**Hand-over after the visit to the cabinet builder**

They build control cabinets and need a fan and filter unit for the wall: it draws room air through a filter mat and blows it in. They want 100,000 a year.

**Fitting.** The hole is 224 x 224 mm, in sheet of 1 to 4 mm in half-millimetre gauges. One fitter pushes the complete unit in from outside, with no further holes. The field on the door is 285 mm square. Keep within 30 mm in front of the sheet and 120 mm behind it, and under 2 kg.

**Duty.** At least 150 m³/h, free-blowing with a clean mat, on 230 V, 50 Hz and no more than 40 W. It runs continuously at -10 to 50 °C. The outside must meet IP54 with the mat in. All plastics must be V0.

**Mat.** It takes the spare mat they already stock: G3, 221 x 221 x 17 mm. It is changed from outside by hand, without tools, at 15 N or less. Whatever opens stays attached and survives a careless 30 N at its outer edge. With the mat out, no finger may reach a moving blade.

**Direction.** Some cabinets need the air blown out instead. They want one stock item, changed over on site without tools, rewiring aside.

**Wiring.** The installer brings a three-core cord, 6 to 8 mm across, fused at 2 A. A 50 N tug on it must loosen nothing.

**Cost.** Works cost of EUR 22 or less, motor included.

**Our side.** A plastics moulder will make it. Its moulds may have slides but no collapsing cores, and assembly gets eight people on one shift.

The designer's answer:

**Where the 120 mm goes**

The depth decides the layout, so I start there. The mat is 17 mm thick. If it sat wholly in front of the sheet, a 2 mm ledge, the mat, 8 mm of slats and the 5 mm that the face bows would make 32 mm, and I have 30. So the mat goes into the hole: its ledge is 14 mm behind the sheet's face and the mat ends 3 mm in front of it. The face then stands 25 mm off the wall, or 26.2 mm at the rim round the latch. Behind the ledge I leave 22 mm for a carrier that narrows from a 200 mm square to the fan. The fan's seat is thus 36 mm deep.

At 180 m³/h, 0.05 m³/s passes a 0.04 m² mouth at 1.25 m/s. The mat is rated 20 Pa at 1 m/s, so it costs about 25 Pa. With slats, guards and outlet I estimate 60 Pa.

A plain axial wheel makes pressure only by turning the air. A radial wheel throws it sideways, and I would have to turn it back. I choose a diagonal wheel, whose hub and shroud widen downstream. At 2,500 rpm, air at the blade tips moves from a radius of 66 to 74 mm, which ideally adds 0.6 x 262² x (0.074² - 0.066²) = 46 Pa. I estimate 74 Pa in all at 180 m³/h.

A motor behind the wheel would need 51.5 mm for inlet and wheel, 44.5 for the motor and 7 for its plate. With the 36 mm of carrier that is 139 mm, which is too deep. An external-rotor motor sits inside the hub instead. Plate 7, motor 44.5, hub floor 2.5 and inlet 17 make a 71 mm fan, and 107 mm behind the sheet.

The cost aim picks a shaded-pole motor. It needs no capacitor or electronics, and the 40 W allowance tolerates its losses: 35 W in, 28 W of it heat. Six windows in the hub's nose let air flow back along the motor. I estimate the winding at about 125 °C in 50 °C air, which would leave class B insulation only 5 °C, so I order the motor with class F, good for 155 °C. The motor weighs 850 g, which leaves 1,150 g for everything else and keeps the structure in plastic.

**Holding on to seven gauges of sheet**

Screws would need holes. A single rigid hook set for 4 mm sheet would leave 3 mm of slack on 1 mm sheet: the 2.5 mm gasket gap would grow to 5.5 mm, and a 4 mm foam strip would not touch. So the frame carries eight clips, two a side, each with two stepped tongues. One tongue has steps for 1, 2, 3 and 4 mm, the other for 1.5, 2.5 and 3.5 mm. Eight tongues therefore bear end-on behind any gauge. The barb bends 3.6 mm to pass the edge. With a 1.4 mm tongue and about 20 mm from root to barb, that is 1.5 x 1.4 x 3.6 / 20² = 1.9% strain. On 4 mm sheet the eight that bear stay bent by 2.8 mm, at 1.5%, and the other eight by the full 3.6 mm, at 1.9%. The flange's shoulder stops on the sheet and squeezes the foam from 4 to 2.5 mm.

The tray is 223.4 mm across and fills the hole, so the cut edge carries the weight. Flange, tray and fan carrier are one ABS moulding, which saves joints and labour. The grille covers the flange at 255 mm square.

**One hand at the grille**

A lift-off grille would have to be put down somewhere, so it tips forward 70 degrees on two pins. Snap-on hinges would be strained at every fitting. Mine are rigid forks, open below, that slide on and off only at 35 degrees.

The grille's heels then land on the frame, 11 mm past the pins. A 30 N push at the top edge has a 244 mm lever, so each side carries 30 x 244 / 11 / 2 = 333 N. On a 7.5 mm pin, 2.3 mm from its root, that bends at about 18 MPa. A rib behind each side pillar carries the push down to the fork.

The latch is a polycarbonate profile whose face is its own spring, 1.5 mm thick and 12 mm long where it bends. At 7 degrees the strain is 0.75 x 0.122 / 12 = 0.8%, and the lip needs about 7 N. Fourteen fingers on the grille press the mat's edges in by 2 mm, against its ledge. The tray's floor falls outward, so water drains under the grille.

**A fan that turns round**

Two stock versions are ruled out, and screws would need a tool. Both faces of the fan get the same flange, with keyholes for four studs on a 180 mm circle, and a 7 degree twist locks it. Ramps 0.25 mm high take up 0.2 mm of play. A square pawl on a sprung tongue stops it turning back until a thumb presses it.

Wires must not cross that joint, so the terminal belongs on the fan. A round fan in a square hole leaves its corners free, and the terminal box fits one of them, reaching 151 mm out along the diagonal. A 50 N tug there gives 7.6 N m. The pawl stands 63 mm off the axis, so it takes 120 N, and its 14 x 2 mm tongue sees about 30 MPa. That pull also bends the tongue toward release, by 120 x 2 x 22² / (2 x 2,300 x 9.3) = 2.7 mm on a simple sum. The pawl is only 2 mm high, so the tongue must be stiffened.

The motor's cable runs in a channel across the rear guard and down a conduit on the barrel. It stands above neither flange.

The installer's cores push into three spring clamps 7.5 mm apart. Each is a tinned brass U with a stainless spring braced inside it. A bar with two screws grips the cord, and the box's cover is held by two tabs and a screw.

**Moulds and metal**

At 100,000 a year steel moulds pay for every plastic piece. ABS V0 suits the frame and grille, which stay near the air's temperature. The housings and wheel are PA6-GF30 V0, since I expect the stator near 110 °C. Without collapsing cores, undercuts need slides or windows: slides free the clips and pins, and openings beside the stud necks let steel reach under the heads. Slides also form the blades' backs. A moulded-on shroud would block them, so it is a separate ring, welded to the tips. Contacts and springs are cut and bent from strip. Motor, mat, foam strip and 14 screws are bought.

**Order of work**

Weld the shroud to the impeller, screw the wheel to the rotor and balance the two together. Lead the motor's cable out through the window in its housing, screw the motor in and join the housings. Thread the cable down the conduit, solder its cores to the contacts, put these and the springs into the terminal body, and clip it to its ear. Fit clamp and cover. Stick the foam to the frame, twist the fan on and lay in the mat. Clip the latch into the grille, slide the grille on at 35 degrees and shut it. Test earth, insulation and running.

**Check against the note**

- Hole and gauges: the sizes fit, with a step for each gauge. Whether ABS bears the lasting 1.9% without cracking is to be tested at 50 °C; if not, the tongues must be thinner. Paint and tolerance may bring 4 mm sheet to 4.2 mm, no more, so I ask for their limits. Pushing in by one fitter: to be tested.
- Face 255 mm (limit 285), 26.2 mm in front (30), 1.7 kg (2): met. Behind the sheet (120) it is 107 mm, or 110 mm with the fan reversed, as the terminal cover's tabs then stand out at the back: met.
- 150 m³/h: to be tested; the estimate balances above 180. Power: 35 W rated against 40 W, met.
- IP54, and -10 to 50 °C: to be tested, the latter with a heat run.
- V0: missed at the mat, which carries no rating; every moulding and the foam strip are V0. Plain polycarbonate and unrated PU foam would miss it too, so the latch is moulded in a polycarbonate that is rated V0 at its thinnest wall, 1.1 mm, and the foam is a soft silicone strip rated V0, both perhaps at a higher price. The mat is the cabinet builder's own stock, so I ask them: is it V0, and if not, will they stock one that is? The mat fits.
- Mat change: no tools, met. The latch needs about 7 N of the 15 N; drawing the mat out and shutting the grille are to be measured. The grille stays on its pins unless someone lifts it off at 35 degrees.
- 30 N on the open grille: to be tested. I put the limit near 36 N, with some local yielding at the stops, for a push at the middle. At a corner one side may carry nearly all of it, up to 665 N, while 36 N at the middle puts only 400 N on each side; so pins and stops must be enlarged. It will not carry a leaning person.
- Fingers: the guards' gaps stay below 9 mm, and the standard test finger is 12 mm thick; met.
- Changing direction: no tools, met. A reversed fan has its terminal facing the frame, so it must be wired before it goes back on.
- Cord: the clamp takes 6 to 8.4 mm. The 50 N tug is to be tested, for both grip and pawl, once the tongue is stiffer. The thicker cords' cores will bend tightly in the box, and an 8 mm cord lifts the clamp's screw heads to within 1 mm of the cover. If a trial shows that they jam, the cover must be taller.
- EUR 22: not costed; motor, plastics and labour must be summed before release. The shaded-pole motor, one-piece frame and screwless mounting serve it.
- Moulds: met, with no collapsing cores. Eight people have about 8 minutes a unit; to be tested, and the soldering is the slow step.

design.py (build123d, millimetres) builds the pieces and their assembly, and ends with product, the parts list, where each made piece names the folder of its shop programs. Its other words: bodies: what moves as one, the first standing still; joins: how the copies of a body hold; joints: a tree, each at 0 in the pose drawn; after: joints that move first; holds_by: the pair that keeps a setting, or hand, or load; flexible: thin and springy; stops: copies that meet at the end of a range; order: each copy with the way it comes from, and how far; show: about six seconds of the product at work; stands: false if it is held, hung or bolted down; mounted: what a wall, door or bench holds; limbs: a latch, tab or flap that bends as part of its piece; yearly: how many are made in a year; spec: the ratings, loads, sizes and flows of such a product; turn: leaves its place by turning; tools: tool points with their payload; harnesses: wires and cables with their ends, holds and runs, cut to length. Part 1 of 2:

FILE: design.py
"""Fan and filter unit for a cabinet wall: 230 V, 35 W, 180 m3/h."""
from math import cos, radians, sin, sqrt, tan

from build123d import *


# Grille, latch and frame: z = 0 is the cabinet's outer face, +z points out of it, y is up.
FACE, FRONT = 255, 25
DEPTH, CUTOUT = 107, 224  # in the cabinet
HALF = FACE / 2
WALL, PLATE, PLAY = 2, 2.5, 0.2
DRAFT, RIB_DRAFT = 1, 0.6
BOW, SKIRT_Z = 1160, 8  # radius of the face in plan; the grille's rear edge
SLATS, PITCH, FIRST_SLAT, SLAT_DEPTH = 17, 13.3, -109, 8
TIPS = [FIRST_SLAT + k * PITCH for k in range(-1, SLATS)]  # the lowest is the bottom rail's
SLOT_X, RECESS, RAIL_Y = 112, 3.2, 118
RIM_TOP, RIM_FOOT, RIM_Y, RIM_W, RIM_H, LATCH_W = 29, 20, 96.5, 2.4, 1.2, 20

FLANGE, SHOULDER, GASKET_Z, GASKET_W, GASKET_T = 240, 227, 2.5, 4, 4
FLANGE_Z = GASKET_Z + PLATE
TRAY, COLLAR_Z, CATCH_Y, CATCH_Z, LEDGE_Z = CUTOUT - 0.6, 10, 106.5, 8, -14
MOUTH, SEAT, SEAT_Z, GRID_H, GRID_RINGS = 200, 186, -36, 7, (22, 44, 66)
MAT, MAT_T = 221, 17  # the trade's spare mat for this cut-out
FINGERS, FINGER_Z = {105: (1, 6, 9, 12, 17), 35: (1, 17)}, LEDGE_Z + MAT_T - 2  # x: the slats that carry one
CLIP_X, CLIP_W, CLIP_T, CLIP_PITCH, CLIP_ROOT, CLIP_END = 70, 11, 1.4, 16, -25.5, -31.5  # mounting clips
BAY_Y, BAY_W, CLIP_Y = 105.2, 2 * CLIP_PITCH + 5, TRAY / 2
BARB, STEP, SHEETS = 3.6, 0.8, {-1: (1, 2, 3, 4), 1: (1.5, 2.5, 3.5)}  # cabinet sheets that each tongue of a clip catches
SETBACKS = (0.1, 0.2, 0.4, 0.6)  # each step, inner to outer, swings so far toward the sheet while its tongue is bent in
CLIPS = [Rot(0, 0, turn) * Pos(x, 0) for turn in range(0, 360, 90) for x in (-CLIP_X, CLIP_X)]

LATCH_LIFT, UNHINGE, OPENING = 7, 35, 70  # degrees
LEAF, HOOK, ARM_Y, ARM_T = 1.5, 1.4, CATCH_Y - WALL - PLAY, 2.2  # the latch's spring and hook
LEAF_Y, LEAF_Z = ARM_Y + 6, FRONT - LEAF / 2  # middle of the length that bends
SOCKET_Y, SOCKET_Z, BAR_Z = 111.8, 11, 19.2  # the latch's anchor
STOP_Y = LEAF_Y - (LEAF_Y - ARM_Y + ARM_T) / cos(radians(LATCH_LIFT)) - (LEAF_Z - SOCKET_Z) * tan(radians(LATCH_LIFT))
PIN_D, PIN_X, PIN_Y, PIN_Z, LUG_W = 7.5, 118.8, -116.5, 9.5, 4.2  # hinge
FORK_X, FORK_W, FORK_R, FORK_TIP, KEEL_T, KEEL_Z = PIN_X + 0.3, 4, 8.3, 2, 3.2, 0.6
KEEL_X, PAD_X, PAD_END = FORK_X + FORK_W, PIN_X - LUG_W - 1, [(PIN_X + FORK_W, -100), (PIN_X + FORK_W - 1, -89)]
HEEL_Y, HEEL_Z, NOSE = PIN_Y - 4.5, 13.6, 6.2

# Fan: z = 0 is a housing's outer face, +z points to the other housing.
FAN_L = DEPTH + SEAT_Z
FAN_EDGE = [(92, 33), (86, 48), (86, 74)]  # half a side of the flange
BORE_R, LIP, THROAT_R, BELL_R, NOZZLE_L, GUARD_PITCH = 80, 1.5, 62, 6, 14, 7
KEY_R, KEY_ANGLES, KEY_D, TWIST = 90, (30, 60), 9, 7  # bayonet keyholes
STUD_ANGLE = KEY_ANGLES[1] - TWIST / 2
STUD_W, NECK, HEAD, RAMP, RELIEF = 4, 3.6, 7.4, PLAY + 0.05, 0.3
TONGUE_X, TONGUE_Y, TONGUE_L, TONGUE_W, PAWL_H, LOCK_LIFT = 64, 63, 33.5, 14, 2, 8  # the bayonet's lock
PAWL_X = FAN_EDGE[-1][0] + PLAY
POST_R, POST_D, POST_CORE, SPIGOT, WELL_Z = 103, 8, 24, 1.5, 31
DISH_R, DISH_Z, CHANNEL_W, CHANNEL_Z, LEAD_R, CONDUIT, CONDUIT_T = 37, 7, 7, 6.4, 86, (6.2, 4.8), 1.9
CABLE_D, PINCH, BEND_R, LEAD_ANGLE = 4.5, 3.8, 15, -49  # the motor's cable, its inner radius, and its way, which passes beside the post
KEEPER_T, KEEPERS, WEB_R = 1.6, [(46.5, 1), (74.5, -1)], 60  # r and side of the cable's keepers; the web that grips it between them
OUTLET_R, OUTLET_W, OUTLET_H = 20, 8, 6  # the motor's angled cable outlet
WAY, REAR_WAY = Rot(0, 0, LEAD_ANGLE), Rot(0, 0, 180 - LEAD_ANGLE)
ROTOR_D, STATOR_D, MOTOR_L, PILOT_D = 65, 52, 44.5, 16
STATOR_HOLES_R, ROTOR_HOLES_R, TAP_L = 23, 20, 7  # M4
HUB_Z, HUB_END, HUB_R = FAN_L - DISH_Z - MOTOR_L, 50, 49
VENTS, VENT_R, VENT_L, VENT_W, VENT_Z = 6, 26, 12, 20, HUB_Z + 4  # cooling windows in the hub's nose
BLADES, FIRST_BLADE, CAMBER = 6, 7, 2.5
BLADE_ROWS = [(28, 12, 26, 52, 2.8), (78, 29, 13, 34, 1.8)]  # x, half chord, z of nose, z of tail, height
SHROUD, WELD_STEP, MELT = [(65.6, 15), (75.5, 40)], [(70.7, 30), (71.5, 30)], 0.15  # r, z of its cone and of the step in it
POCKETS = 12  # for balance weights, in each of two planes

# Terminal corner: x runs out along the fan's diagonal.
BOX_IN, BOX_OUT, BOX_W, BOX_NOSE, BOX_H, BOX_STEP, BOX_WALL, BOX_R = 110, 151, 27, 7.6, 40, 24, 1.8, 2.5
TAB_W, TAB_L, SLIT = 3.8, 18, 1.2
TAB_T, TAB_BARB, KERB_H, COVER_SCREW = 3, 0.9, 4, (119, -17, 9)
GRIP_X, GRIP_Y, GRIP_Z, GRIP_H, FENDER_H = BOX_IN - 3.5, -7.5, 13, 17, 22  # the walls that grip and shield the motor's cable
SHEATH_X, CORES_X = BOX_IN + 3, BOX_IN + 6.5  # where its sheath ends, and where its cores spread to the poles
TERMINAL_X, TERMINAL_L, TERMINAL_W, TERMINAL_H, POLE = 126.5, 13.4, 22.4, 21.5, 7.5
LEAD_D, LEAD_GRIP, LEAD_SLOT = 1.3, 1.2, 3.5  # a core of the motor's cable; width and height of its slot
HOOK_X, HOOK_W, HOOK_H = TERMINAL_L / 2 + 1.1, 3, 13
CONTACT_T, CONTACT_W, CONTACT_GAP, CONTACT_H, CONTACT_Z, EYE_X, EYE_D = 0.8, 4.5, 8.5, 14.5, 3, 0.8, 1.2
ENTRY_X = CONTACT_GAP / 2 - 1.15
SPRING_T, SPRING_W, SPRING_R, SPRING_FOOT, SPRING_BEND, SPRING_FREE = 0.35, 4.4, 1.4, 4.3, 150, 4  # the leg is bent further than it sits
SPRING_OUT = SPRING_R + SPRING_T
SPRING_X, SPRING_Z, SPRING_BACK = SPRING_OUT - CONTACT_GAP / 2, CONTACT_H - SPRING_OUT, CONTACT_H - CONTACT_T - 2 * SPRING_OUT
SPRING_LEG = (CONTACT_GAP / 2 - SPRING_X + SPRING_OUT * cos(radians(SPRING_BEND))) / sin(radians(SPRING_BEND))
CLAMP_X, CLAMP_SPAN, CLAMP_Z, CLAMP_T, SADDLE_H, CORD_MIN, CORD_D, BOSS_D = 138, 14.6, 28, 4, 23, 6, 8.4, 6.2  # for cords of 6 to 8.4 mm
CLAMP_SCREWS, PILOT_L = [(CLAMP_X, s * CLAMP_SPAN / 2, CLAMP_Z) for s in (1, -1)], 11.5
NOTCHES = [(BOX_OUT, 0, CORD_D + 0.6, SADDLE_H + CORD_D), (BOX_IN, GRIP_Y, CABLE_D + 0.5, GRIP_Z + CABLE_D / 2 + PLAY)]  # x, y, width, height

CORNER = Rot(0, 0, -45) * Pos(0, 0, PLATE)
TERMINAL = Pos(TERMINAL_X, 0) * Rot(0, 0, 180)
HOOKS = [Pos(0, -POLE / 2), Rot(0, 0, 180)]
CHAMFER = (BOX_W - BOX_NOSE) / 2
TABS = [Pos(BOX_OUT - CHAMFER / 2, s * (BOX_W - CHAMFER) / 2) * Rot(0, 0, s * 45) for s in (1, -1)]
ON_FLOOR, HANGING = (Align.CENTER, Align.CENTER, Align.MIN), (Align.CENTER, Align.CENTER, Align.MAX)
FROM_FOOT, FROM_LEFT = (Align.CENTER, Align.MIN), (Align.MIN, Align.CENTER)


def level(z):
    return Plane.XY.offset(z)


def lean(height, angle=DRAFT):
    return height * tan(radians(angle))


def face_z(x):
    return FRONT - BOW + sqrt(BOW**2 - x**2)


def bowed(section, x0, x1, taper=DRAFT):
    """A section of the grille, swept along the bow from x0 to x1, with drafted ends."""
    axis = Axis((0, 0, FRONT - BOW), (0, 1, 0))
    with BuildPart() as swept:
        revolve(section.rotate(axis, -7).faces(), axis, 14)
        with BuildSketch():
            with Locations(((x0 + x1) / 2, 0)):
                Rectangle(x1 - x0 + 2 * lean(SKIRT_Z, taper), 2 * FACE)
        extrude(amount=30, taper=taper, mode=Mode.INTERSECT)
    return swept.part


def fin(section, x, thickness, taper=RIB_DRAFT):
    """A rib with this side view, at x, drafted from the front toward the rear."""
    with BuildPart() as rib:
        extrude(section, FACE, both=True)
        with BuildSketch(level(FRONT)):
            with Locations((x, 0)):
                Rectangle(thickness, 2 * FACE)
        extrude(amount=SEAT_Z - FRONT, taper=taper, mode=Mode.INTERSECT)
    return rib.part


def upstand(x0, x1, y, width, height):
    """A drafted block on z = 0."""
    with BuildPart() as block:
        with BuildSketch():
            with Locations((x0, y)):
                Rectangle(x1 - x0, width, align=FROM_LEFT)
        extrude(amount=height, taper=RIB_DRAFT)
    return block.part


def rail_section(foot):
    """The top rail's rounded brow, carried down to y = foot."""
    crown = (HALF - 0.2, FRONT - 6.2)
    with BuildSketch(Plane.YZ) as section:
        with BuildLine():
            ThreePointArc((RAIL_Y + 1.7, FRONT), (RAIL_Y + 6.6, FRONT - 2.7), crown)
            Polyline(crown, (HALF, SKIRT_Z), (foot - 2, SKIRT_Z), (foot, FRONT), (RAIL_Y + 1.7, FRONT))
        make_face()
    return section.sketch


def louvre_room():
    """The hollow behind the slats, which breaks through between them as the slots."""
    back, web = FRONT - SLAT_DEPTH, FRONT - RECESS - WALL
    with BuildSketch(Plane.YZ) as section:
        with BuildLine():
            for y in TIPS[:-1]:
                ThreePointArc((y - 0.9, FRONT - 1.8), (y + 5.3, FRONT - 4.7), (y + 8.2, back))
                Polyline((y + 8.2, back), (y + 10.6, back), (y + PITCH - 0.9, FRONT - 1.8))
            Polyline((TIPS[-1] - 0.9, FRONT - 1.8), (TIPS[-1] + 1, FRONT - 2.2), (TIPS[-1] + 5.5, web), (RAIL_Y + 3, web),
                     (RAIL_Y + 4, 0), (WALL - HALF - 0.2, 0), (WALL - HALF + 0.2, FRONT - 1.8), (TIPS[0] - 0.9, FRONT - 1.8))
        make_face()
    return bowed(section.sketch, -SLOT_X, SLOT_X)


def shield(inset):
    """Outline of the trapezoid round the latch."""
    with BuildSketch() as outline:
        with BuildLine():
            foot, top = (RIM_FOOT - 0.75 * inset, RIM_Y + inset), (RIM_TOP - inset, HALF + 1)
            Polyline(foot, top, (-top[0], top[1]), (-foot[0], foot[1]))
            ThreePointArc(foot, (0, foot[1] - 1.5), (-foot[0], foot[1]))
        make_face()
        fillet(outline.vertices().group_by(Axis.Y)[0], 7 - inset)
    return outline.sketch


def latch_surround():
    """Raised rim, and inside it a field with a blind pocket on each side of the latch."""
    with BuildPart() as rim:
        with BuildSketch(level(FRONT - SLAT_DEPTH + 0.5)):
            add(shield(0))
        extrude(amount=12, taper=DRAFT)
        with BuildSketch(level(FRONT - RECESS - 1)):
            add(shield(RIM_W))
        extrude(amount=8, both=True, taper=-DRAFT, mode=Mode.SUBTRACT)
        add(bowed(Pos(0, -0.1, RIM_H) * rail_section(90), -40, 40), mode=Mode.INTERSECT)
        crest = [edge for face in faces() if face.normal_at().Z > 0.5 for edge in face.edges() if edge.length > 1.2 * RIM_W]
        fillet(crest, 0.9)
    with BuildPart() as field:
        with BuildSketch(level(FRONT - RECESS - WALL - 0.4)):
            add(shield(RIM_W / 2))
        extrude(amount=8)
        split(bisect_by=Plane.XZ.offset(-RAIL_Y - 1))
        add(bowed(rail_section(90), -40, 40), mode=Mode.INTERSECT)
        with BuildSketch(level(FRONT)):
            Polygon((12.2, 100.3), (17.2, 100.3), (22.3, RAIL_Y + 0.2), (12.2, RAIL_Y + 0.2), align=None)
            fillet(vertices(), 1)
            mirror(about=Plane.YZ)
        extrude(amount=-RECESS - 0.4, taper=3, mode=Mode.SUBTRACT)
        # the top slat runs through the pockets, and stays hollow behind
        with BuildSketch(level(FRONT - RECESS - 0.4)):
            with Locations((0, TIPS[-1] + 0.4)):
                Rectangle(2 * RIM_FOOT, 1.4)
        extrude(amount=2.5, taper=DRAFT)
        with Locations((0, TIPS[-1] + 1.1)):
            Box(FACE, 5, FRONT - RECESS - 0.4, align=(Align.CENTER, Align.MIN, Align.MIN), mode=Mode.SUBTRACT)
        add(rim)
    return field.part


def latch_window():
    with BuildPart() as window:
        with BuildSketch(level(SOCKET_Z)):
            with Locations((0, TIPS[-3] + 11)):
                Rectangle(LATCH_W + 2 * PLAY, RAIL_Y - TIPS[-3] - 11, align=FROM_FOOT)
            fillet(vertices().group_by(Axis.Y)[-1], 2)
        extrude(amount=FRONT, taper=-RIB_DRAFT)
    return window.part


def fork_slots():
    with BuildPart() as slots:
        with BuildSketch(Plane.YZ.offset(KEEL_X)):
            SlotCenterPoint((-HALF - PIN_D, PIN_Z), (PIN_Y, PIN_Z), PIN_D + PLAY)
        extrude(amount=PIN_X - KEEL_X)
        mirror(about=Plane.YZ)
    return slots.part


def make_grille():
    with BuildSketch(Plane.YZ) as teeth:
        with BuildLine():
            for y in TIPS:
                ThreePointArc((y + 0.8, FRONT), (y + 6.9, FRONT - 3.6), (y + 10.9, FRONT - 10))
            for y in TIPS[:-1]:
                Polyline((y + 10.9, FRONT - 10), (y + PITCH, FRONT), (y + PITCH + 0.8, FRONT))
            Polyline((TIPS[-1] + 10.9, FRONT - 10), (TIPS[-1] + 10.9, SKIRT_Z), (2.5 - HALF, SKIRT_Z), (-HALF, PIN_Z),
                     (lean(FRONT - PIN_Z, RIB_DRAFT) - HALF, FRONT), (TIPS[0] + 0.8, FRONT))
        make_face()
    with BuildSketch(Plane.YZ) as rail_core:
        Polygon((RAIL_Y + 1.2, 0), (HALF - WALL + 0.1, 0), (HALF - WALL - 0.2, FRONT - 6.8), (RAIL_Y + 5, FRONT - 3.8), (RAIL_Y + 1.8, FRONT - 2.2), align=None)
    with BuildSketch(Plane.YZ) as tooth_cores:
        with Locations([(y, FRONT) for y in TIPS]):
            Polygon((1.3, -9), (6.6, -9), (6.4, -5.8), (4.2, -3.7), (1.6, -2.4), align=None)
        with Locations((WALL - HALF, FRONT)):
            Polygon((2.4, -9), (7, -9), (7, -3.2), (6.2, -2.4), (2.6, -2.2), align=None)
    with BuildSketch() as plan:  # the recessed face, rounded off toward the sides
        with BuildLine():
            crown = ThreePointArc((-119, face_z(119) - RECESS), (0, FRONT - RECESS), (119, face_z(119) - RECESS))
            ends = [TangentArc(crown @ t, (s * (HALF + 0.5), 13), tangent=(crown % t) * s) for t, s in ((0, -1), (1, 1))]
            Polyline(ends[0] @ 1, (-HALF - 0.5, SKIRT_Z), (HALF + 0.5, SKIRT_Z), ends[1] @ 1)
        make_face()
    with BuildPart() as pillar_core:
        with BuildSketch():
            with Locations(((SLOT_X + HALF) / 2, -2.5), (-(SLOT_X + HALF) / 2, -2.5)):
                Rectangle(HALF - SLOT_X - 2 * WALL + 0.4, FACE - 2 * WALL - 5)
        extrude(amount=FRONT, taper=DRAFT)
        with BuildSketch(Plane.XZ):
            with Locations((0, -WALL)):
                add(plan)
        extrude(amount=FACE, both=True, mode=Mode.INTERSECT)

    with BuildPart() as grille:
        # side pillars, and the blind groove under the top rail
        with BuildSketch(Plane.XZ.offset(-RAIL_Y - 1)):
            add(plan)
        extrude(amount=RAIL_Y - TIPS[0])
        with BuildSketch(Plane.XZ.offset(-TIPS[-1] - 1)):
            Polygon((0, 0), (SLOT_X, 0), (SLOT_X + 0.3, 14.6), (SLOT_X + 6, 16.8), (SLOT_X + 6, FRONT), (0, FRONT), align=None)
            mirror(about=Plane.YZ)
        extrude(amount=FACE, mode=Mode.SUBTRACT)
        # slats and rails
        add([bowed(section, -HALF - 2, HALF + 2) for section in (teeth.sketch, rail_section(RAIL_Y))])
        with BuildSketch(level(SKIRT_Z)):
            Rectangle(FACE, 2 * FACE)
        extrude(amount=FRONT, taper=DRAFT, mode=Mode.INTERSECT)
        # cored from behind
        add(louvre_room(), mode=Mode.SUBTRACT)
        add(pillar_core, mode=Mode.SUBTRACT)
        cores = bowed(tooth_cores.sketch, SLOT_X + WALL + 0.3, KEEL_X - 0.2)
        add([cores, cores.mirror(Plane.YZ)], mode=Mode.SUBTRACT)
        with Locations((0, -HALF)):  # clears the frame's collar
            Box(2 * (SLOT_X + WALL + 1), 2 * (HALF + RAIL_Y + 3), COLLAR_Z + 0.3, align=ON_FLOOR, mode=Mode.SUBTRACT)
        # centre rib, with a gusset under each slat
        with BuildSketch(Plane.YZ, mode=Mode.PRIVATE) as rib:
            front = [(y + up, FRONT - back) for y in TIPS[:-2] for up, back in ((-2.2, 6.5), (-1, 1.7), (1, 1.2), (6.5, 4.6), (8.4, 6.5))]
            rear = FRONT - SLAT_DEPTH - 0.5
            Polygon((1 - HALF, FRONT - 1.2), (1 - HALF, rear), (front[-1][0] + 1.5, rear), *front[:1:-1], align=None)
        add(fin(rib.sketch, 0, 1.8))
        # latch surround, window and cheeks; the cheeks' noses take a downward push on the frame's collar
        with BuildSketch(level(FRONT - RECESS - WALL - 0.4)):
            add(shield(RIM_W / 2))
            Rectangle(FACE, 2 * RAIL_Y, mode=Mode.INTERSECT)
        extrude(amount=-6, mode=Mode.SUBTRACT)
        add(latch_surround())
        add(bowed(rail_core.sketch, WALL - HALF + 0.3, HALF - WALL - 0.3), mode=Mode.SUBTRACT)
        with BuildSketch(level(FRONT - WALL)):
            with Locations((0, RAIL_Y + 0.3)):
                Rectangle(LATCH_W + 2 * WALL, 3.6)
        extrude(amount=SOCKET_Z - FRONT + WALL, taper=RIB_DRAFT)
        with BuildSketch(Plane.YZ, mode=Mode.PRIVATE) as cheek:
            Polygon((TIPS[-3] + 7, rear), (TIPS[-2] + 4, rear), (RIM_Y + 1, COLLAR_Z), (CATCH_Y + 0.3, COLLAR_Z), (CATCH_Y + 0.4, CATCH_Z),
                    (CATCH_Y + 1.5, CATCH_Z - 1.5), (SOCKET_Y, CATCH_Z - 1.5), (RAIL_Y + 1.9, COLLAR_Z), (RAIL_Y + 2.1, FRONT - 1.5),
                    (TIPS[-2] - 1, FRONT - 1.5), (TIPS[-2] - 2, FRONT - 6), (TIPS[-3] + 8, FRONT - 6), (TIPS[-3] + 5.5, FRONT - 4), align=None)
        add([fin(cheek.sketch, s * (LATCH_W / 2 + PLAY + WALL / 2), WALL + 0.2) for s in (1, -1)])
        add(latch_window(), mode=Mode.SUBTRACT)
        # one bar carries the latch's anchor, the other stops its arm
        for y, top in ((SOCKET_Y, BAR_Z), (STOP_Y, SOCKET_Z + 4.5)):
            with BuildSketch(level(SOCKET_Z)):
                with Locations((0, y - WALL)):
                    Rectangle(LATCH_W + WALL, WALL, align=FROM_FOOT)
            extrude(amount=top - SOCKET_Z, taper=RIB_DRAFT)
        # fingers that press the mat's edges on the ledge
        for x, slats in FINGERS.items():
            with BuildSketch(Plane.YZ, mode=Mode.PRIVATE) as fingers:
                with Locations([(TIPS[k], 0) for k in slats]):
                    Polygon((3.2, FINGER_Z), (5.3, FINGER_Z), (5.7, face_z(x) - 4), (2, face_z(x) - 2), align=None)
            add([fin(fingers.sketch, s * x, 1.7) for s in (1, -1)])
        # a keel behind each pillar carries a push on the open grille down to the hinge
        with BuildSketch(Plane.YZ, mode=Mode.PRIVATE) as keel:
            Polygon((1 - HALF, 13.2), (1 - HALF, PIN_Z), (PIN_Y - 6, 3), (PIN_Y, KEEL_Z), (TIPS[2], KEEL_Z), (TIPS[-4], SKIRT_Z - 0.5), (TIPS[-3], 13.2), align=None)
        # hinge forks: stiff hooks that reach down behind the pins, and slide off them only with the grille half open
        with BuildSketch(Plane.YZ, mode=Mode.PRIVATE) as fork:
            with Locations((PIN_Y, PIN_Z)):
                Circle(FORK_R)
                Polygon((-FORK_TIP, -9), (9, -9), (9, 0), (-FORK_TIP, 0), align=None, mode=Mode.INTERSECT)
                Polygon((-7.5, 0), (FORK_R, 0), (FORK_R + 0.1, 4.8), (1, 4.8), (-3.4, 7.5), (-7.5, 7.5), align=None)
        ribs = [(keel.sketch, KEEL_X + KEEL_T / 2 - 0.3, KEEL_T), (fork.sketch, FORK_X + FORK_W / 2 + 0.5, FORK_W + 1.2)]
        add([fin(section, s * x, thickness) for section, x, thickness in ribs for s in (1, -1)])
        add(fork_slots(), mode=Mode.SUBTRACT)
        with Locations((0, -HALF)):  # open below: it drains, and its edge is the heel that stops the swing
            Box(2 * KEEL_X, 2 * (HALF + HEEL_Y), HEEL_Z, align=ON_FLOOR, mode=Mode.SUBTRACT)
        with BuildSketch(Plane.YZ):  # the lower rear corners are bevelled, and clear the cabinet when the grille is open
            Polygon((-HALF, HEEL_Z), (-HALF, 0), (lean(HEEL_Z, 90 - OPENING) - HALF, 0), align=None)
        extrude(amount=FACE, both=True, mode=Mode.SUBTRACT)
    return grille.part


def make_latch():
    """The face is the spring: it bends between the anchor above and the hook arm."""
    top, back, lip, hook = RAIL_Y - 0.1, FRONT - LEAF, TIPS[-2], CATCH_Z + 0.05
    with BuildPart() as latch:
        with BuildSketch(Plane.YZ):
            Polygon((lip - 2, FRONT + 3), (lip - 2, FRONT - 1.5), (RIM_Y - 2, FRONT - 4), (RIM_Y, FRONT - 4), (RIM_Y + 1.5, back - 0.5),
                    (ARM_Y - ARM_T, back - 0.5), (ARM_Y - ARM_T, hook - 3.2), (ARM_Y - 0.3, hook - 3.2), (ARM_Y + HOOK, hook - 1.1), (ARM_Y + HOOK, hook - 0.5),
                    (ARM_Y, hook), (ARM_Y, back), (top - 1.6, back), (top - 1.6, BAR_Z + 2.3), (SOCKET_Y - 1.1, BAR_Z + 2.3), (SOCKET_Y - 1.1, BAR_Z),
                    (SOCKET_Y, BAR_Z), (SOCKET_Y, SOCKET_Z), (SOCKET_Y + ARM_T, SOCKET_Z), (SOCKET_Y + ARM_T, BAR_Z), (top - 1.3, BAR_Z),
                    (top - 1.3, SOCKET_Z - 2.5), (top - 0.1, SOCKET_Z - 2.5), (top + 0.6, SOCKET_Z - 0.7), (top + 0.6, SOCKET_Z - PLAY), (top, SOCKET_Z - PLAY), (top, FRONT + 3), align=None)
        extrude(amount=LATCH_W / 2 + 1, both=True, taper=RIB_DRAFT)
        # face, the bead that carries the rim across, and the finger lip
        with BuildSketch(Plane.YZ):
            with BuildLine():
                Polyline((lip + 0.8, FRONT), (lip, FRONT), (lip - 1, 0), (top + 2, 0), (top + 2, FRONT - 1.8), (top - 1.2, FRONT), (RIM_Y + 1.7, FRONT))
                ThreePointArc((RIM_Y + 1.7, FRONT), (RIM_Y, FRONT + RIM_H), (RIM_Y - 1.4, FRONT + 0.2))
                Line((RIM_Y - 1.4, FRONT + 0.2), (RIM_Y - 1.6, FRONT - 1.8))
                RadiusArc((lip + 0.8, FRONT), (RIM_Y - 1.6, FRONT - 1.8), 16)
            make_face()
        extrude(amount=LATCH_W, both=True, mode=Mode.INTERSECT)
        with BuildSketch():
            with Locations((0, lip - 5)):
                Rectangle(LATCH_W, top + 0.1 - lip + 5, align=FROM_FOOT)
                fillet(vertices(), 2)
                Rectangle(LATCH_W - 6, 40, align=FROM_FOOT)
        extrude(amount=FRONT + 3, mode=Mode.INTERSECT)
    return latch.part


def bays(inset):
    """The tray's wall steps in behind each mounting clip, and under the latch."""
    with BuildSketch() as outline:
        for places, y, width in ((CLIPS, BAY_Y, BAY_W), ([Pos()], CATCH_Y, LATCH_W + 8)):
            half = width / 2 + lean(inset, 22.5)
            with Locations(places), Locations((0, y - inset)):
                Polygon((-half, 0), (half, 0), (half + 10, 10), (-half - 10, 10), align=None)
    return outline.sketch


def tray(inset, z0, z1, taper=RIB_DRAFT):
    """The tray's outline, drafted from z0 to z1; it fills the standard 224 x 224 cut-out."""
    with BuildPart() as room:
        with BuildSketch(level(z0)):
            RectangleRounded(TRAY - 2 * inset, TRAY - 2 * inset, 5 - inset)
            add(bays(inset), mode=Mode.SUBTRACT)
        extrude(amount=z1 - z0)
        if taper:
            draft(faces().filter_by(Plane.XY, reverse=True), level(z0), taper if z1 > z0 else -taper)
    return room.part


def duct(grow):
    """The fan carrier tapers from the mat's ledge to the fan's seat, and stands out at the lock."""
    with BuildPart() as room:
        with BuildSketch(level(LEDGE_Z - grow)):
            RectangleRounded(MOUTH + 1.5 * grow, MOUTH + 1.5 * grow, 8 + 0.75 * grow)
        with BuildSketch(level(SEAT_Z + WALL - grow)):
            RectangleRounded(SEAT + 1.5 * grow, SEAT + 1.5 * grow, 30 + 0.75 * grow)
        loft(ruled=True)
        with BuildSketch(level(SEAT_Z + WALL - grow)):
            with Locations((TONGUE_X, TONGUE_Y)):
                Rectangle(TONGUE_L + SLIT + 0.5 + 0.9 * grow, TONGUE_W + 2 * SLIT + 1 + 2 * grow, align=FROM_LEFT)
        extrude(amount=LEDGE_Z - SEAT_Z - WALL, taper=-RIB_DRAFT)
    return room.part


def clip_back(z):
    """The point at z on a clip's inner face, which is drafted toward the rear."""
    return CLIP_Y - CLIP_T - lean(z - CLIP_ROOT, RIB_DRAFT), z


def mounting_clip():
    """Two tongues stand on a bar between three ribs, and prop the cabinet's sheet end-on with their stepped barbs."""
    with BuildPart() as clip:
        for side, sheets in SHEETS.items():
            with BuildPart():
                with BuildSketch(Plane.YZ):
                    risers = [CLIP_Y, *(CUTOUT / 2 + BARB - STEP * k for k in reversed(range(len(sheets))))]
                    stairs = [(y, -sheet - PLAY - SETBACKS[k - len(sheets)]) for k, sheet in enumerate(sheets) for y in risers[k:k + 2]]
                    Polygon(clip_back(0), clip_back(CLIP_ROOT), (CLIP_Y, CLIP_ROOT), (CLIP_Y, LEDGE_Z), (risers[-1], stairs[-1][1] - 0.6), *stairs[::-1], (CLIP_Y, 0), align=None)
                extrude(amount=BAY_W, both=True)
                with BuildSketch(Plane.ZX.offset(clip_back(GASKET_Z)[0])):
                    with Locations((0, side * CLIP_PITCH / 2)):
                        Rectangle(FACE, CLIP_W)
                extrude(amount=8, taper=DRAFT, mode=Mode.INTERSECT)
        with BuildSketch(Plane.YZ):
            Polygon(clip_back(CLIP_ROOT), clip_back(CLIP_END), (CLIP_Y, CLIP_END), (CLIP_Y, CLIP_ROOT), align=None)
        extrude(amount=CLIP_PITCH, both=True)
        with BuildSketch(Plane.YZ, mode=Mode.PRIVATE) as rib:  # its slanted end leads the unit into the cut-out
            end = SEAT_Z + 0.4
            Polygon((BAY_Y - 1, GASKET_Z), (BAY_Y - 1, LEDGE_Z - 1), (CLIP_Y - 4.5, end), (CLIP_Y - 2.7, end), (CLIP_Y, CLIP_END), (CLIP_Y, GASKET_Z), align=None)
        add([fin(rib.sketch, k * CLIP_PITCH, 2.6) for k in (-1, 0, 1)])
    return clip.part


def guard(radii, spokes, reach, height, spoke_height, start):
    """Rings and spokes, widest on z = 0."""
    with BuildPart() as bars:
        with BuildSketch(Plane.XZ):
            with Locations([(r, 0) for r in radii]):
                Trapezoid(1.7, height, 88, align=FROM_FOOT)
        revolve(axis=Axis.Z)
        with BuildSketch():
            with PolarLocations(reach[0], spokes, start):
                Rectangle(reach[1] - reach[0], 2.4, align=FROM_LEFT)
        extrude(amount=spoke_height, taper=DRAFT)
    return bars.part


def stud_windows():
    """The steel that forms the undersides of the bayonet heads comes through these."""
    with BuildPart() as windows:
        with BuildSketch(level(SEAT_Z - PLATE - PLAY)):
            with PolarLocations(KEY_R, 4, STUD_ANGLE):
                with GridLocations(NECK + 2.4, 0, 2, 1):
                    Rectangle(2.4, STUD_W + 1)
        extrude(amount=PLATE + WALL + 1, taper=-DRAFT)
    return windows.part


def swung(y, z, angle):
    """Where a point of the grille, given from the hinge pin, lies when it is opened so far."""
    return Vector(PIN_Y, PIN_Z) + Vector(y, z).rotate(Axis.Z, angle)


def pin_core():
    with BuildPart() as bore:
        with BuildSketch(Plane.YZ.offset(PIN_X + FORK_W)):
            with Locations((PIN_Y, PIN_Z)):
                Circle(1.6)
        extrude(amount=-FORK_W / 2, taper=2 * DRAFT)
    return bore.part


def make_frame():
    # Flange, filter tray and fan carrier in one
    with BuildPart() as grid:
        with BuildSketch(level(SEAT_Z + 1)):
            with PolarLocations(GRID_RINGS[0], 8, 22.5):
                Rectangle(100, WALL + 0.2, align=FROM_LEFT)
        extrude(amount=LEDGE_Z - SEAT_Z - 1, taper=RIB_DRAFT)
        with BuildSketch(Plane.XZ):
            with Locations([(r, LEDGE_Z - GRID_H) for r in GRID_RINGS]):
                Trapezoid(WALL, GRID_H, 88, align=FROM_FOOT)
        revolve(axis=Axis.Z)
    heel, cradle = HEEL_Z - PIN_Z, PIN_Y - FORK_TIP - 0.3
    with BuildPart() as hinge:  # a long lug with the pin; past half open the grille's heel runs round its nose, which keeps the fork on, and lands on the toe
        with BuildSketch(Plane.YZ, mode=Mode.PRIVATE) as lug:
            nose = [swung(-1.2, heel - PLAY, angle) for angle in (0, UNHINGE, OPENING)]
            nose += [swung(-NOSE, heel - PLAY, UNHINGE), swung(-NOSE, heel, (UNHINGE + OPENING) / 2), swung(-NOSE, heel, OPENING)]
            Polygon(*nose, (nose[-1].X, GASKET_Z), (-50, GASKET_Z), (-50, FLANGE_Z), (-100, HEEL_Z - PLAY), align=None)
        add(fin(lug.sketch, PIN_X - LUG_W / 2, LUG_W - 0.3, -RIB_DRAFT))
        with BuildSketch(Plane.YZ.offset(PIN_X - 1)):
            with Locations((PIN_Y, PIN_Z)):
                Circle(PIN_D / 2)
        extrude(amount=FORK_W + 1)
        add(pin_core(), mode=Mode.SUBTRACT)
        with BuildSketch(Plane.YZ.offset(PAD_X)):
            Polygon(nose[-1], (nose[-1].X - lean(nose[-1].Y, 90 - OPENING), 0), (cradle, 0), (cradle, nose[-1].Y), align=None)
        extrude(amount=PIN_X + FORK_W - PAD_X)
        with BuildSketch():
            Polygon((PAD_X, cradle), (PIN_X + FORK_W, cradle), *PAD_END, (PAD_X, PAD_END[1][1]), align=None)
            RectangleRounded(FLANGE - 2.6, FLANGE - 2.6, 8, mode=Mode.SUBTRACT)
        extrude(amount=GASKET_Z)
        with BuildSketch(level(GASKET_Z)):
            Polygon((PIN_X - 1, PIN_Y + 2), (PIN_X + FORK_W, PIN_Y + 2), *PAD_END, (PIN_X - 1, PAD_END[1][1]), align=None)
            Polygon((PIN_X - 22, 1 - FLANGE / 2), (PIN_X - 3, PIN_Y - 5.3), (PIN_X - 3, PIN_Y), align=None)
        extrude(amount=PLATE)
        mirror(about=Plane.YZ)
    with BuildPart() as frame:
        # flange; its shoulder stops on the cabinet and limits the gasket's squeeze
        with BuildSketch(level(GASKET_Z)):
            RectangleRounded(FLANGE, FLANGE, 8)
        extrude(amount=PLATE)
        with BuildSketch():
            RectangleRounded(SHOULDER, SHOULDER, 3)
            add(bays(0.1), mode=Mode.SUBTRACT)
        extrude(amount=GASKET_Z)
        # tray, the collar before it and the fan carrier behind
        add([tray(0, GASKET_Z, COLLAR_Z), tray(0, GASKET_Z, LEDGE_Z - WALL), duct(WALL)])
        add(tray(WALL, COLLAR_Z, LEDGE_Z), mode=Mode.SUBTRACT)
        add(duct(0) - grid.part, mode=Mode.SUBTRACT)
        with BuildSketch(level(SEAT_Z)):
            Circle(BORE_R)
        extrude(amount=LEDGE_Z - GRID_H - SEAT_Z, taper=3, mode=Mode.SUBTRACT)
        clip = mounting_clip()
        add([hinge.part, *(place * clip for place in CLIPS)])
        # up to half open, a slope behind each fork keeps it on its pin
        for x in (PIN_X, -PIN_X - FORK_W):
            with BuildSketch(Plane.YZ.offset(x)):
                foot, crest = (swung(y, -FORK_R - 0.15, UNHINGE) for y in (-2.7, 5))
                Polygon((cradle, foot.Y), foot, crest, (cradle, crest.Y), align=None)
            extrude(amount=FORK_W, mode=Mode.SUBTRACT)
        # window for the latch's hook
        with Locations((0, CATCH_Y, FLANGE_Z)):
            Box(LATCH_W + 2, 3 * WALL, CATCH_Z - FLANGE_Z, align=ON_FLOOR, mode=Mode.SUBTRACT)
        # bayonet: a lip that centres and carries the fan, and four studs; the seat is relieved round each, so that it springs as the ramps draw tight
        with Locations((0, 0, SEAT_Z)), PolarLocations(KEY_R, 4, STUD_ANGLE):
            Cylinder(11, RELIEF, align=ON_FLOOR, mode=Mode.SUBTRACT)
        with BuildSketch(level(SEAT_Z + RELIEF)):
            Circle(BORE_R + LIP)
            Circle(BORE_R, mode=Mode.SUBTRACT)
        extrude(amount=-LIP - RELIEF)
        with BuildSketch(level(SEAT_Z + RELIEF)):
            with PolarLocations(KEY_R, 4, STUD_ANGLE):
                Rectangle(HEAD, STUD_W)
        extrude(amount=-2 * PLATE - RELIEF, taper=DRAFT)
        add(stud_windows(), mode=Mode.SUBTRACT)
        # lock: a square pawl on a tongue rises beside the fan's flange; a thumb on its ribbed pad frees it
        with BuildSketch(level(SEAT_Z)):
            with Locations((TONGUE_X, TONGUE_Y)):
                Rectangle(TONGUE_L + SLIT, TONGUE_W + 2 * SLIT, align=FROM_LEFT)
                Rectangle(TONGUE_L, TONGUE_W, align=FROM_LEFT, mode=Mode.SUBTRACT)
        extrude(amount=WALL, mode=Mode.SUBTRACT)
        with BuildSketch(Plane(Pos(PAWL_X, TONGUE_Y, SEAT_Z))):
            Rectangle(TONGUE_X + TONGUE_L - PAWL_X, TONGUE_W, align=FROM_LEFT)
            chamfer(vertices().sort_by_distance((0, TONGUE_W, 0))[0], 6.3)  # clears the terminal's ear, which may point this way
            with Locations((4.1, 0), (8.4, 0)):
                Rectangle(2.2, TONGUE_W, mode=Mode.SUBTRACT)
        extrude(amount=-PAWL_H)
    return frame.part


def make_gasket():
    with BuildPart() as gasket:  # its ends are glued together at the bottom; drawn free, the cabinet squeezes it by a third
        with BuildSketch():
            RectangleRounded(SHOULDER + 2 + 2 * GASKET_W, SHOULDER + 2 + 2 * GASKET_W, 2 * GASKET_W)
            RectangleRounded(SHOULDER + 2, SHOULDER + 2, GASKET_W, mode=Mode.SUBTRACT)
        extrude(amount=GASKET_T)
    return gasket.part


def make_filter_mat():
    # A plain square, a little larger than the tray; drawn as it lies, pushed in by the bays
    return tray((TRAY - MAT) / 2, 0, MAT_T, taper=0)


def housing_half(way, reach):
    """Barrel and bayonet flange: the same on both housings, so that the fan mounts either way round."""
    with BuildPart() as ramp:  # draws the flange tight under a stud's head
        with BuildSketch(Plane.YZ):
            Polygon((-STUD_W - 3, PLATE), (STUD_W - 1, PLATE), (STUD_W - 1, PLATE + RAMP), (-STUD_W / 2, PLATE + RAMP), align=None)
        extrude(amount=HEAD / 2 + 0.5, both=True)
    with BuildPart() as half:
        with BuildSketch():
            with PolarLocations(0, 4):
                Polygon((0, 0), *[(x, -y) for x, y in FAN_EDGE[::-1]], *FAN_EDGE, FAN_EDGE[-1][::-1], align=None)
            fillet(vertices(), 4)
            Circle(BORE_R + 1, mode=Mode.SUBTRACT)
        extrude(amount=PLATE)
        for angle in KEY_ANGLES:
            with PolarLocations(KEY_R, 4, angle + TWIST / 2):
                add(ramp)
            with BuildSketch():
                with PolarLocations(KEY_R, 4, angle - TWIST / 2):
                    Circle(KEY_D / 2)
                with PolarLocations(KEY_R, 4, angle + TWIST / 2):
                    Polygon((-NECK / 2 - 0.8, -9), (NECK / 2 + 0.1, -9), (NECK / 2 + PLAY, STUD_W / 2), (-NECK / 2 - PLAY, STUD_W / 2), align=None)
            extrude(amount=2 * PLATE, mode=Mode.SUBTRACT)
        with BuildSketch(Plane.XZ):
            with Locations((BORE_R, 0)):
                Trapezoid(2.7, FAN_L / 2, 90 - RIB_DRAFT, align=Align.MIN)
                Polygon((1, PLATE), (4, PLATE), (1, PLATE + 3), align=None)
        revolve(axis=Axis.Z)
        # ribs between flange and barrel
        with BuildSketch(level(PLATE)):
            for angle, length in ((-20, 14), (0, 9), (20, 14)):
                with PolarLocations(BORE_R + 1.5, 4, angle):
                    Rectangle(length, 1.8, align=FROM_LEFT)
        extrude(amount=6, taper=DRAFT)
        # conduit along the barrel for the motor's cable; a hollow that reaches through its outer wall makes it a trough
        conduit = Plane(way * Pos(LEAD_R, 0, PLATE))
        with BuildSketch(conduit):
            RectangleRounded(*(size + 2 * CONDUIT_T for size in CONDUIT), 1.2)
        extrude(amount=FAN_L / 2 - PLATE, taper=RIB_DRAFT)
        with BuildSketch(conduit):
            with Locations((-CONDUIT[0] / 2, 0)):
                Rectangle(reach, CONDUIT[1], align=FROM_LEFT)
        extrude(amount=FAN_L / 2, taper=-RIB_DRAFT, mode=Mode.SUBTRACT)
    return half.part


def lip_groove():
    with BuildPart() as groove:  # takes the frame's lip
        with BuildSketch():
            Circle(BORE_R + LIP + PLAY)
            Circle(BORE_R - PLAY, mode=Mode.SUBTRACT)
        extrude(amount=LIP + PLAY)
    return groove.part


def hook_windows():
    """The steel that forms the barbs of the terminal's hooks comes through these, outside its pockets."""
    with BuildPart() as windows:
        with BuildSketch(Plane(CORNER * TERMINAL * Pos(0, 0, HOOK_H + 0.1))):
            with Locations(HOOKS), Locations((HOOK_X - 0.85, 0)):
                Rectangle(1.7, HOOK_W + 0.6)
        extrude(amount=-HOOK_H - PLATE - 1, taper=-RIB_DRAFT)
    return windows.part


def pinch_slot():
    """A slot that grips the sheath of the motor's cable; its flared mouth is at the origin."""
    with BuildSketch() as slot:
        Trapezoid(PINCH + 0.1, CHANNEL_Z, 90 - DRAFT, align=FROM_FOOT)
        Rectangle(CABLE_D, CABLE_D, rotation=45)
    return slot.sketch


def box_outline(grow):
    with BuildSketch() as outline:
        with Locations((BOX_IN, 0)):
            Rectangle(BOX_OUT - BOX_IN, BOX_W, align=FROM_LEFT)
        chamfer(vertices().group_by(Axis.X)[-1], CHAMFER)
        if grow:
            offset(amount=grow, kind=Kind.INTERSECTION)
        fillet(vertices(), BOX_R + grow)
    return outline.sketch


def make_inlet_housing():
    with BuildPart() as ear:  # carries the terminal
        # a wall shuts the cover's notch under the cord
        extrude(box_outline(0), SADDLE_H, taper=RIB_DRAFT)
        add(upstand(BOX_OUT - 2.2, BOX_OUT + 1, 0, CORD_D + PLAY, SADDLE_H), mode=Mode.INTERSECT)
        with BuildSketch():
            add(box_outline(WALL))
            with Locations((KEY_R + 6, 0)):
                Rectangle(BOX_W, BOX_W + 2 * WALL, align=FROM_LEFT)
            with Locations(COVER_SCREW[:2]):
                Circle(BOSS_D / 2 + 0.5)
            with Locations(TABS), Locations((0.1, 0)):
                Rectangle(TAB_T + TAB_BARB + 0.1, TAB_W + 2 * PLAY, align=(Align.MAX, Align.CENTER), mode=Mode.SUBTRACT)
        extrude(amount=-PLATE)
        # a kerb locates the cover and stiffens the ear
        add([upstand(KEY_R + 6, CLAMP_X + 2, s * (BOX_W + WALL + PLAY) / 2, WALL - PLAY, KERB_H) for s in (1, -1)])
        add(upstand(GRIP_X, BOX_IN - PLAY, 0, BOX_W + WALL, KERB_H))
        # a wall shuts the cover's other notch; it grips the motor's cable, and the cover keeps that down in the slot
        add(upstand(GRIP_X, BOX_IN - PLAY, -BOX_W / 4, BOX_W / 2, GRIP_H))
        with BuildSketch(Plane.YZ.offset(GRIP_X)):
            add(Pos(GRIP_Y, GRIP_H) * Rot(0, 0, 180) * pinch_slot())
        extrude(amount=BOX_IN - GRIP_X, mode=Mode.SUBTRACT)
        # a fender carries the trough on past the post, so that the hand that twists the fan can't catch the motor's cable
        add(Rot(0, 0, 45) * WAY * upstand(LEAD_R, GRIP_X + 2, -(CONDUIT[1] + CONDUIT_T) / 2, CONDUIT_T, FENDER_H))
        # two hooks, each with a ramp on top
        for hook in HOOKS:
            with BuildSketch(Plane(TERMINAL * hook * Pos(HOOK_X - 0.8, 0))):
                Rectangle(2.4, HOOK_W, align=FROM_LEFT)
            extrude(amount=HOOK_H + 2.4, taper=RIB_DRAFT)
            chamfer(edges().sort_by_distance((TERMINAL * hook * Pos(HOOK_X - 0.8, 0, HOOK_H + 2.4)).position)[0], 1.3)
        # three pedestals key the terminal and hold its contacts off the ear
        with Locations((TERMINAL_X + 2.5, 0)), GridLocations(0, POLE, 1, 3):
            Box(WALL, CONTACT_W + PLAY, CONTACT_Z, align=ON_FLOOR)
        # cord clamp: its saddle lies above the terminal, so that the cores arch over into their entries
        add([upstand(CLAMP_X - 1.1, CLAMP_X + 1.1, 0, CLAMP_SPAN, SADDLE_H), upstand(CLAMP_X, BOX_OUT - 1, 0, WALL, SADDLE_H - 1)])
        # bosses for 2.9 mm tapping screws; the clamp's two are cored from below
        for x, y, z in (*CLAMP_SCREWS, COVER_SCREW):
            with Locations((x, y, z)):
                Cone(BOSS_D / 2 + lean(z, RIB_DRAFT), BOSS_D / 2, z, align=HANGING)
                Cone(1.1, 1.2, PILOT_L, align=HANGING, mode=Mode.SUBTRACT)
        with Locations(CLAMP_SCREWS), Locations((0, 0, -PILOT_L)):
            Cone(1.8, 1.5, CLAMP_Z + PLATE - PILOT_L, align=HANGING, mode=Mode.SUBTRACT)
    with BuildPart() as housing:
        add([housing_half(WAY, CONDUIT[0] + WALL), CORNER * ear.part])
        add(hook_windows(), mode=Mode.SUBTRACT)
        # inlet nozzle and finger guard
        with BuildSketch(Plane.XZ):
            with BuildLine():
                mouth = THROAT_R + BELL_R
                Polyline((mouth, PLATE), (BORE_R - 2.5, PLATE), (BORE_R + 1.5, PLATE + 4), (BORE_R + 1.5, 0), (mouth, 0))
                RadiusArc((mouth, 0), (THROAT_R, BELL_R), BELL_R)
                Polyline((THROAT_R, BELL_R), (THROAT_R + 0.2, NOZZLE_L), (THROAT_R + WALL, NOZZLE_L), (THROAT_R + PLATE, BELL_R))
                RadiusArc((mouth, PLATE), (THROAT_R + PLATE, BELL_R), BELL_R - PLATE)
            make_face()
        revolve(axis=Axis.Z)
        add(Pos(0, 0, BELL_R) * Rot(180, 0, 0) * guard(range(5, THROAT_R - 4, GUARD_PITCH), 8, (5, THROAT_R + 2), 3, 3, 22.5))
        add(lip_groove(), mode=Mode.SUBTRACT)
        # cored screw posts
        with BuildSketch(level(FAN_L / 2 + SPIGOT)):
            with PolarLocations(POST_R, 4, 45):
                Circle(POST_D / 2)
        extrude(amount=PLATE - FAN_L / 2 - SPIGOT, taper=-DRAFT)
        with BuildSketch():
            with PolarLocations(POST_R, 4, 45):
                Circle(2.8)
        extrude(amount=POST_CORE, taper=DRAFT, mode=Mode.SUBTRACT)
        with Locations((0, 0, POST_CORE)), PolarLocations(POST_R, 4, 45):  # pilots for 3.5 mm tapping screws
            Cone(1.3, 1.45, FAN_L / 2 + SPIGOT - POST_CORE, align=ON_FLOOR, mode=Mode.SUBTRACT)
    return housing.part


def lead_channel(grow):
    """The motor's cable crosses the guard in this; its floor curves down into the conduit."""
    with BuildPart() as channel:
        with BuildSketch(Plane(REAR_WAY)):
            with Locations((DISH_R - 4 + 1.5 * grow, 0)):
                Rectangle(LEAD_R - DISH_R + 8 - 0.5 * grow, CHANNEL_W + 2 * grow, align=FROM_LEFT)
        extrude(amount=CHANNEL_Z + BEND_R - WALL, taper=3)
        with BuildSketch(Plane(REAR_WAY * Rot(90, 0, 0))):
            with Locations((0, CHANNEL_Z + grow)):
                RectangleRounded(LEAD_R - CONDUIT[0] / 2 - grow, FAN_L, BEND_R - grow, align=Align.MIN)
        extrude(amount=CHANNEL_W, both=True, mode=Mode.SUBTRACT)
    return channel.part


def keeper_windows():
    """The steel that forms the undersides of the cable's keepers comes through these."""
    with BuildPart() as windows:
        with BuildSketch(Plane(REAR_WAY).offset(KEEPER_T)):
            with Locations([(r, side * (PINCH / 2 - 0.15)) for r, side in KEEPERS]):
                Rectangle(4.4, CHANNEL_W - PINCH + PLAY)
        extrude(amount=2 * CHANNEL_Z, taper=-DRAFT)
    return windows.part

def make_motor_housing():
    with BuildPart() as web:  # grips the cable in its channel, so that it can't flutter in the air stream
        with BuildSketch():
            Rectangle(PLATE, CHANNEL_W + 1)
        extrude(amount=CHANNEL_Z, taper=-DRAFT)
        extrude(Plane.YZ * pinch_slot(), PLATE, both=True, mode=Mode.SUBTRACT)
    with BuildPart() as housing:
        add([housing_half(REAR_WAY, CONDUIT[0]), lead_channel(WALL)])
        # motor plate, dished to sink the screw heads, on eight struts with guard rings
        with BuildSketch():
            Circle(DISH_R)
        extrude(amount=DISH_Z, taper=3)
        add(guard(range(DISH_R + 6, BORE_R - 4, GUARD_PITCH), 8, (DISH_R - 1.5, BORE_R + 1.5), 3, DISH_Z, 22.5))
        with BuildSketch():
            Circle(DISH_R - PLATE)
        extrude(amount=DISH_Z - PLATE, taper=3, mode=Mode.SUBTRACT)
        add([lead_channel(0), lip_groove()], mode=Mode.SUBTRACT)
        with BuildSketch():
            with PolarLocations(STATOR_HOLES_R, 4):
                Circle(2.25)
            with Locations(REAR_WAY * Pos(OUTLET_R, 0)):  # window for the motor's outlet and its cable
                RectangleRounded(OUTLET_W + 1, OUTLET_W + 1, 1.5)
                RectangleRounded(DISH_R - OUTLET_R - 0.5, CHANNEL_W - 0.6, 1, align=FROM_LEFT)
            with PolarLocations(BOX_IN - 0.3, 1, 225):  # this corner is cut back, so that the terminal's cover lifts straight off
                Rectangle(BOX_W, BOX_W, align=FROM_LEFT)
        extrude(amount=CHANNEL_Z + WALL, mode=Mode.SUBTRACT)
        # keepers reach over the cable from alternate sides of its channel
        with BuildSketch(Plane(REAR_WAY)):
            with Locations([(r, side * (PINCH + 1) / 2) for r, side in KEEPERS]):
                Rectangle(4, CHANNEL_W - PINCH + 1)
        extrude(amount=KEEPER_T)
        add(keeper_windows(), mode=Mode.SUBTRACT)
        add(REAR_WAY * Pos(WEB_R, 0) * web.part)
        # screw wells, with a socket for each post of the inlet housing
        for z, r, height, mode in ((0, 6.5, FAN_L / 2, Mode.ADD), (0, 4.5, WELL_Z, Mode.SUBTRACT), (FAN_L / 2, POST_D / 2 + 0.15, -SPIGOT, Mode.SUBTRACT)):
            with BuildSketch(level(z)):
                with PolarLocations(POST_R, 4, 45):
                    Circle(r)
            extrude(amount=height, taper=DRAFT, mode=mode)
        with PolarLocations(POST_R, 4, 45):
            Cylinder(2, FAN_L, align=ON_FLOOR, mode=Mode.SUBTRACT)
    return housing.part


def blade_section(x, half, nose, tail, top):
    """A cambered section across the blade's radial line."""
    with BuildSketch(Plane.YZ.offset(x)) as section:
        with BuildLine():
            middle = (nose + tail) / 2 - CAMBER
            front = ThreePointArc((half - 0.8, nose + 0.3), (0, middle), (-half, tail))
            back = ThreePointArc((half, nose + top), (0, middle + top), (-half, tail + top))
            Polyline(front @ 0, (half, nose + 0.6), back @ 0)
            Line(front @ 1, back @ 1)
        make_face()
    return section.sketch.face()


def balance_pockets(r, z, depth):
    """A ring of pockets. The wheel, screwed to its rotor, is balanced to G6.3 with putty in them, which is not drawn"""
    with BuildPart() as pockets:
        with BuildSketch(Plane.XZ):
            Polygon((r - 1, z), (r + 1, z), (r + 0.7, z + depth), (r - 0.7, z + depth), align=None)
        revolve(axis=Axis.Z)
        with Locations((0, 0, z)), PolarLocations(r, POCKETS):
            Box(4, 1.2, 3 * abs(depth), mode=Mode.SUBTRACT)
    return pockets.part


def hub_vents():
    """Windows before the blades bare the rotor's rim, and draw air along the motor through the hollow hub."""
    with BuildPart() as vents:
        with BuildSketch(level(VENT_Z)):
            with PolarLocations(VENT_R, VENTS, 180 / VENTS):
                RectangleRounded(VENT_L, VENT_W, 2, align=FROM_LEFT)
        extrude(amount=-VENT_Z, taper=-DRAFT)
    return vents.part


def make_impeller(melt=0):
    # Diagonal wheel, as welded; it is moulded with its tips longer by what melts
    inside, nose = ROTOR_D / 2 + 0.8, HUB_Z - PLATE
    with BuildPart() as blade:
        loft([blade_section(*row) for row in BLADE_ROWS], ruled=True)
    with BuildPart() as impeller:
        with Locations((0, 0, nose)):
            Cone(inside + 1.4, HUB_R, HUB_END - nose, align=ON_FLOOR)
        fillet(edges().sort_by(Axis.Z)[0], 3)
        extrude(faces().sort_by(Axis.Z)[-1], 1.5)
        with PolarLocations(0, BLADES, FIRST_BLADE):
            add(blade)
        # the tips melt into the shroud as a shear joint, until its step stops them; the hub is hollow, and sits on the rotor's pilot
        with BuildSketch(Plane.XZ):
            tips = [(r + melt, z) for r, z in (SHROUD[1], *WELD_STEP[::-1], SHROUD[0])]
            Polygon((tips[-1][0], 0), (2 * BORE_R, 0), (2 * BORE_R, HUB_END), (tips[0][0], HUB_END), *tips, align=None)
            Polygon((0, 0), ((PILOT_D + PLAY) / 2, 0), ((PILOT_D + PLAY) / 2, HUB_Z), (inside, HUB_Z), (HUB_R - 5.2, HUB_END - 7), (HUB_R - 4.8, FAN_L), (0, FAN_L), align=None)
        revolve(axis=Axis.Z, mode=Mode.SUBTRACT)
        add([hub_vents(), balance_pockets(HUB_R - 2.8, HUB_END + 1.5, -4)], mode=Mode.SUBTRACT)
        with Locations((0, 0, HUB_Z)), PolarLocations(ROTOR_HOLES_R, 3):
            Hole(2.25, PLATE)
    return impeller.part


def make_shroud():
    (r0, z0), (r1, z1) = SHROUD
    with BuildPart() as shroud:  # its collar runs round the nozzle
        with BuildSketch(Plane.XZ):
            Polygon((r0 - 0.1, z0 - 4), (r0 + WALL - 0.2, z0 - 4), (r0 + WALL - 0.1, z0 - 1), (r0 + 5.2, z0 - 1), (r0 + 5.4, z0 + 8),
                    (r1 + WALL - 0.3, z1 - 1.5), (r1 + WALL - 0.3, z1), (r1, z1), *WELD_STEP[::-1], (r0, z0), align=None)
        revolve(axis=Axis.Z)
        add(balance_pockets(r0 + 3.1, z0 - 1, 4), mode=Mode.SUBTRACT)
    return shroud.part


def make_terminal_body():
    # Three push-in poles; the housing's ear shuts their pockets
    roof = CONTACT_Z + CONTACT_H + PLAY
    with BuildPart() as body:
        with BuildSketch():
            RectangleRounded(TERMINAL_L, TERMINAL_W, 1)
        extrude(amount=TERMINAL_H, taper=RIB_DRAFT)
        with Locations((-TERMINAL_L / 2, 0, roof + 1.5)):
            Box(TERMINAL_L, TERMINAL_W, TERMINAL_H, align=ON_FLOOR, mode=Mode.SUBTRACT)
        with BuildSketch():  # lugs for the hooks
            with Locations(HOOKS), Locations((HOOK_X - 1.1, 0)):
                Rectangle(2.2, HOOK_W)
        extrude(amount=HOOK_H, taper=RIB_DRAFT)
        with BuildSketch(level(roof)):
            with GridLocations(0, POLE, 1, 3):
                Rectangle(CONTACT_GAP + 2 * CONTACT_T + PLAY, CONTACT_W + PLAY)
        extrude(amount=-TERMINAL_H, taper=-RIB_DRAFT, mode=Mode.SUBTRACT)
        with GridLocations(0, POLE, 1, 3):
            with Locations((ENTRY_X, 0, roof + 1.2)):  # wire entry: a funnel that takes in the insulation
                Cone(1.95, 2, TERMINAL_H - roof - 1.2, align=ON_FLOOR, mode=Mode.SUBTRACT)
                Cone(1.2, 1.95, 1.2, align=HANGING, mode=Mode.SUBTRACT)
            with Locations((ENTRY_X - 1.6, 0, roof)):  # guides a screwdriver down beside the wire, onto the leg of the spring
                Box(0.9, 3.8, 6, align=ON_FLOOR, mode=Mode.SUBTRACT)
            with Locations((TERMINAL_L / 2, 0)):  # pinches the motor's lead, which keeps contact and spring in until the body is on the ear
                Box(6, LEAD_GRIP, LEAD_SLOT, align=ON_FLOOR, mode=Mode.SUBTRACT)
    return body.part


def make_contact():
    with BuildPart() as contact:
        with BuildSketch(Plane.XZ):
            RectangleRounded(CONTACT_GAP + 2 * CONTACT_T, 2 * CONTACT_H, 2 * CONTACT_T, align=FROM_FOOT)
            with Locations((0, CONTACT_T)):
                RectangleRounded(CONTACT_GAP, 2 * CONTACT_H, CONTACT_T, align=FROM_FOOT, mode=Mode.SUBTRACT)
            Rectangle(2 * CONTACT_GAP, CONTACT_H, align=FROM_FOOT, mode=Mode.INTERSECT)
        extrude(amount=CONTACT_W / 2, both=True)
        with Locations((EYE_X, 0)):  # the motor's lead is hooked through this eye, then soldered
            Hole(EYE_D / 2)
    return contact.part
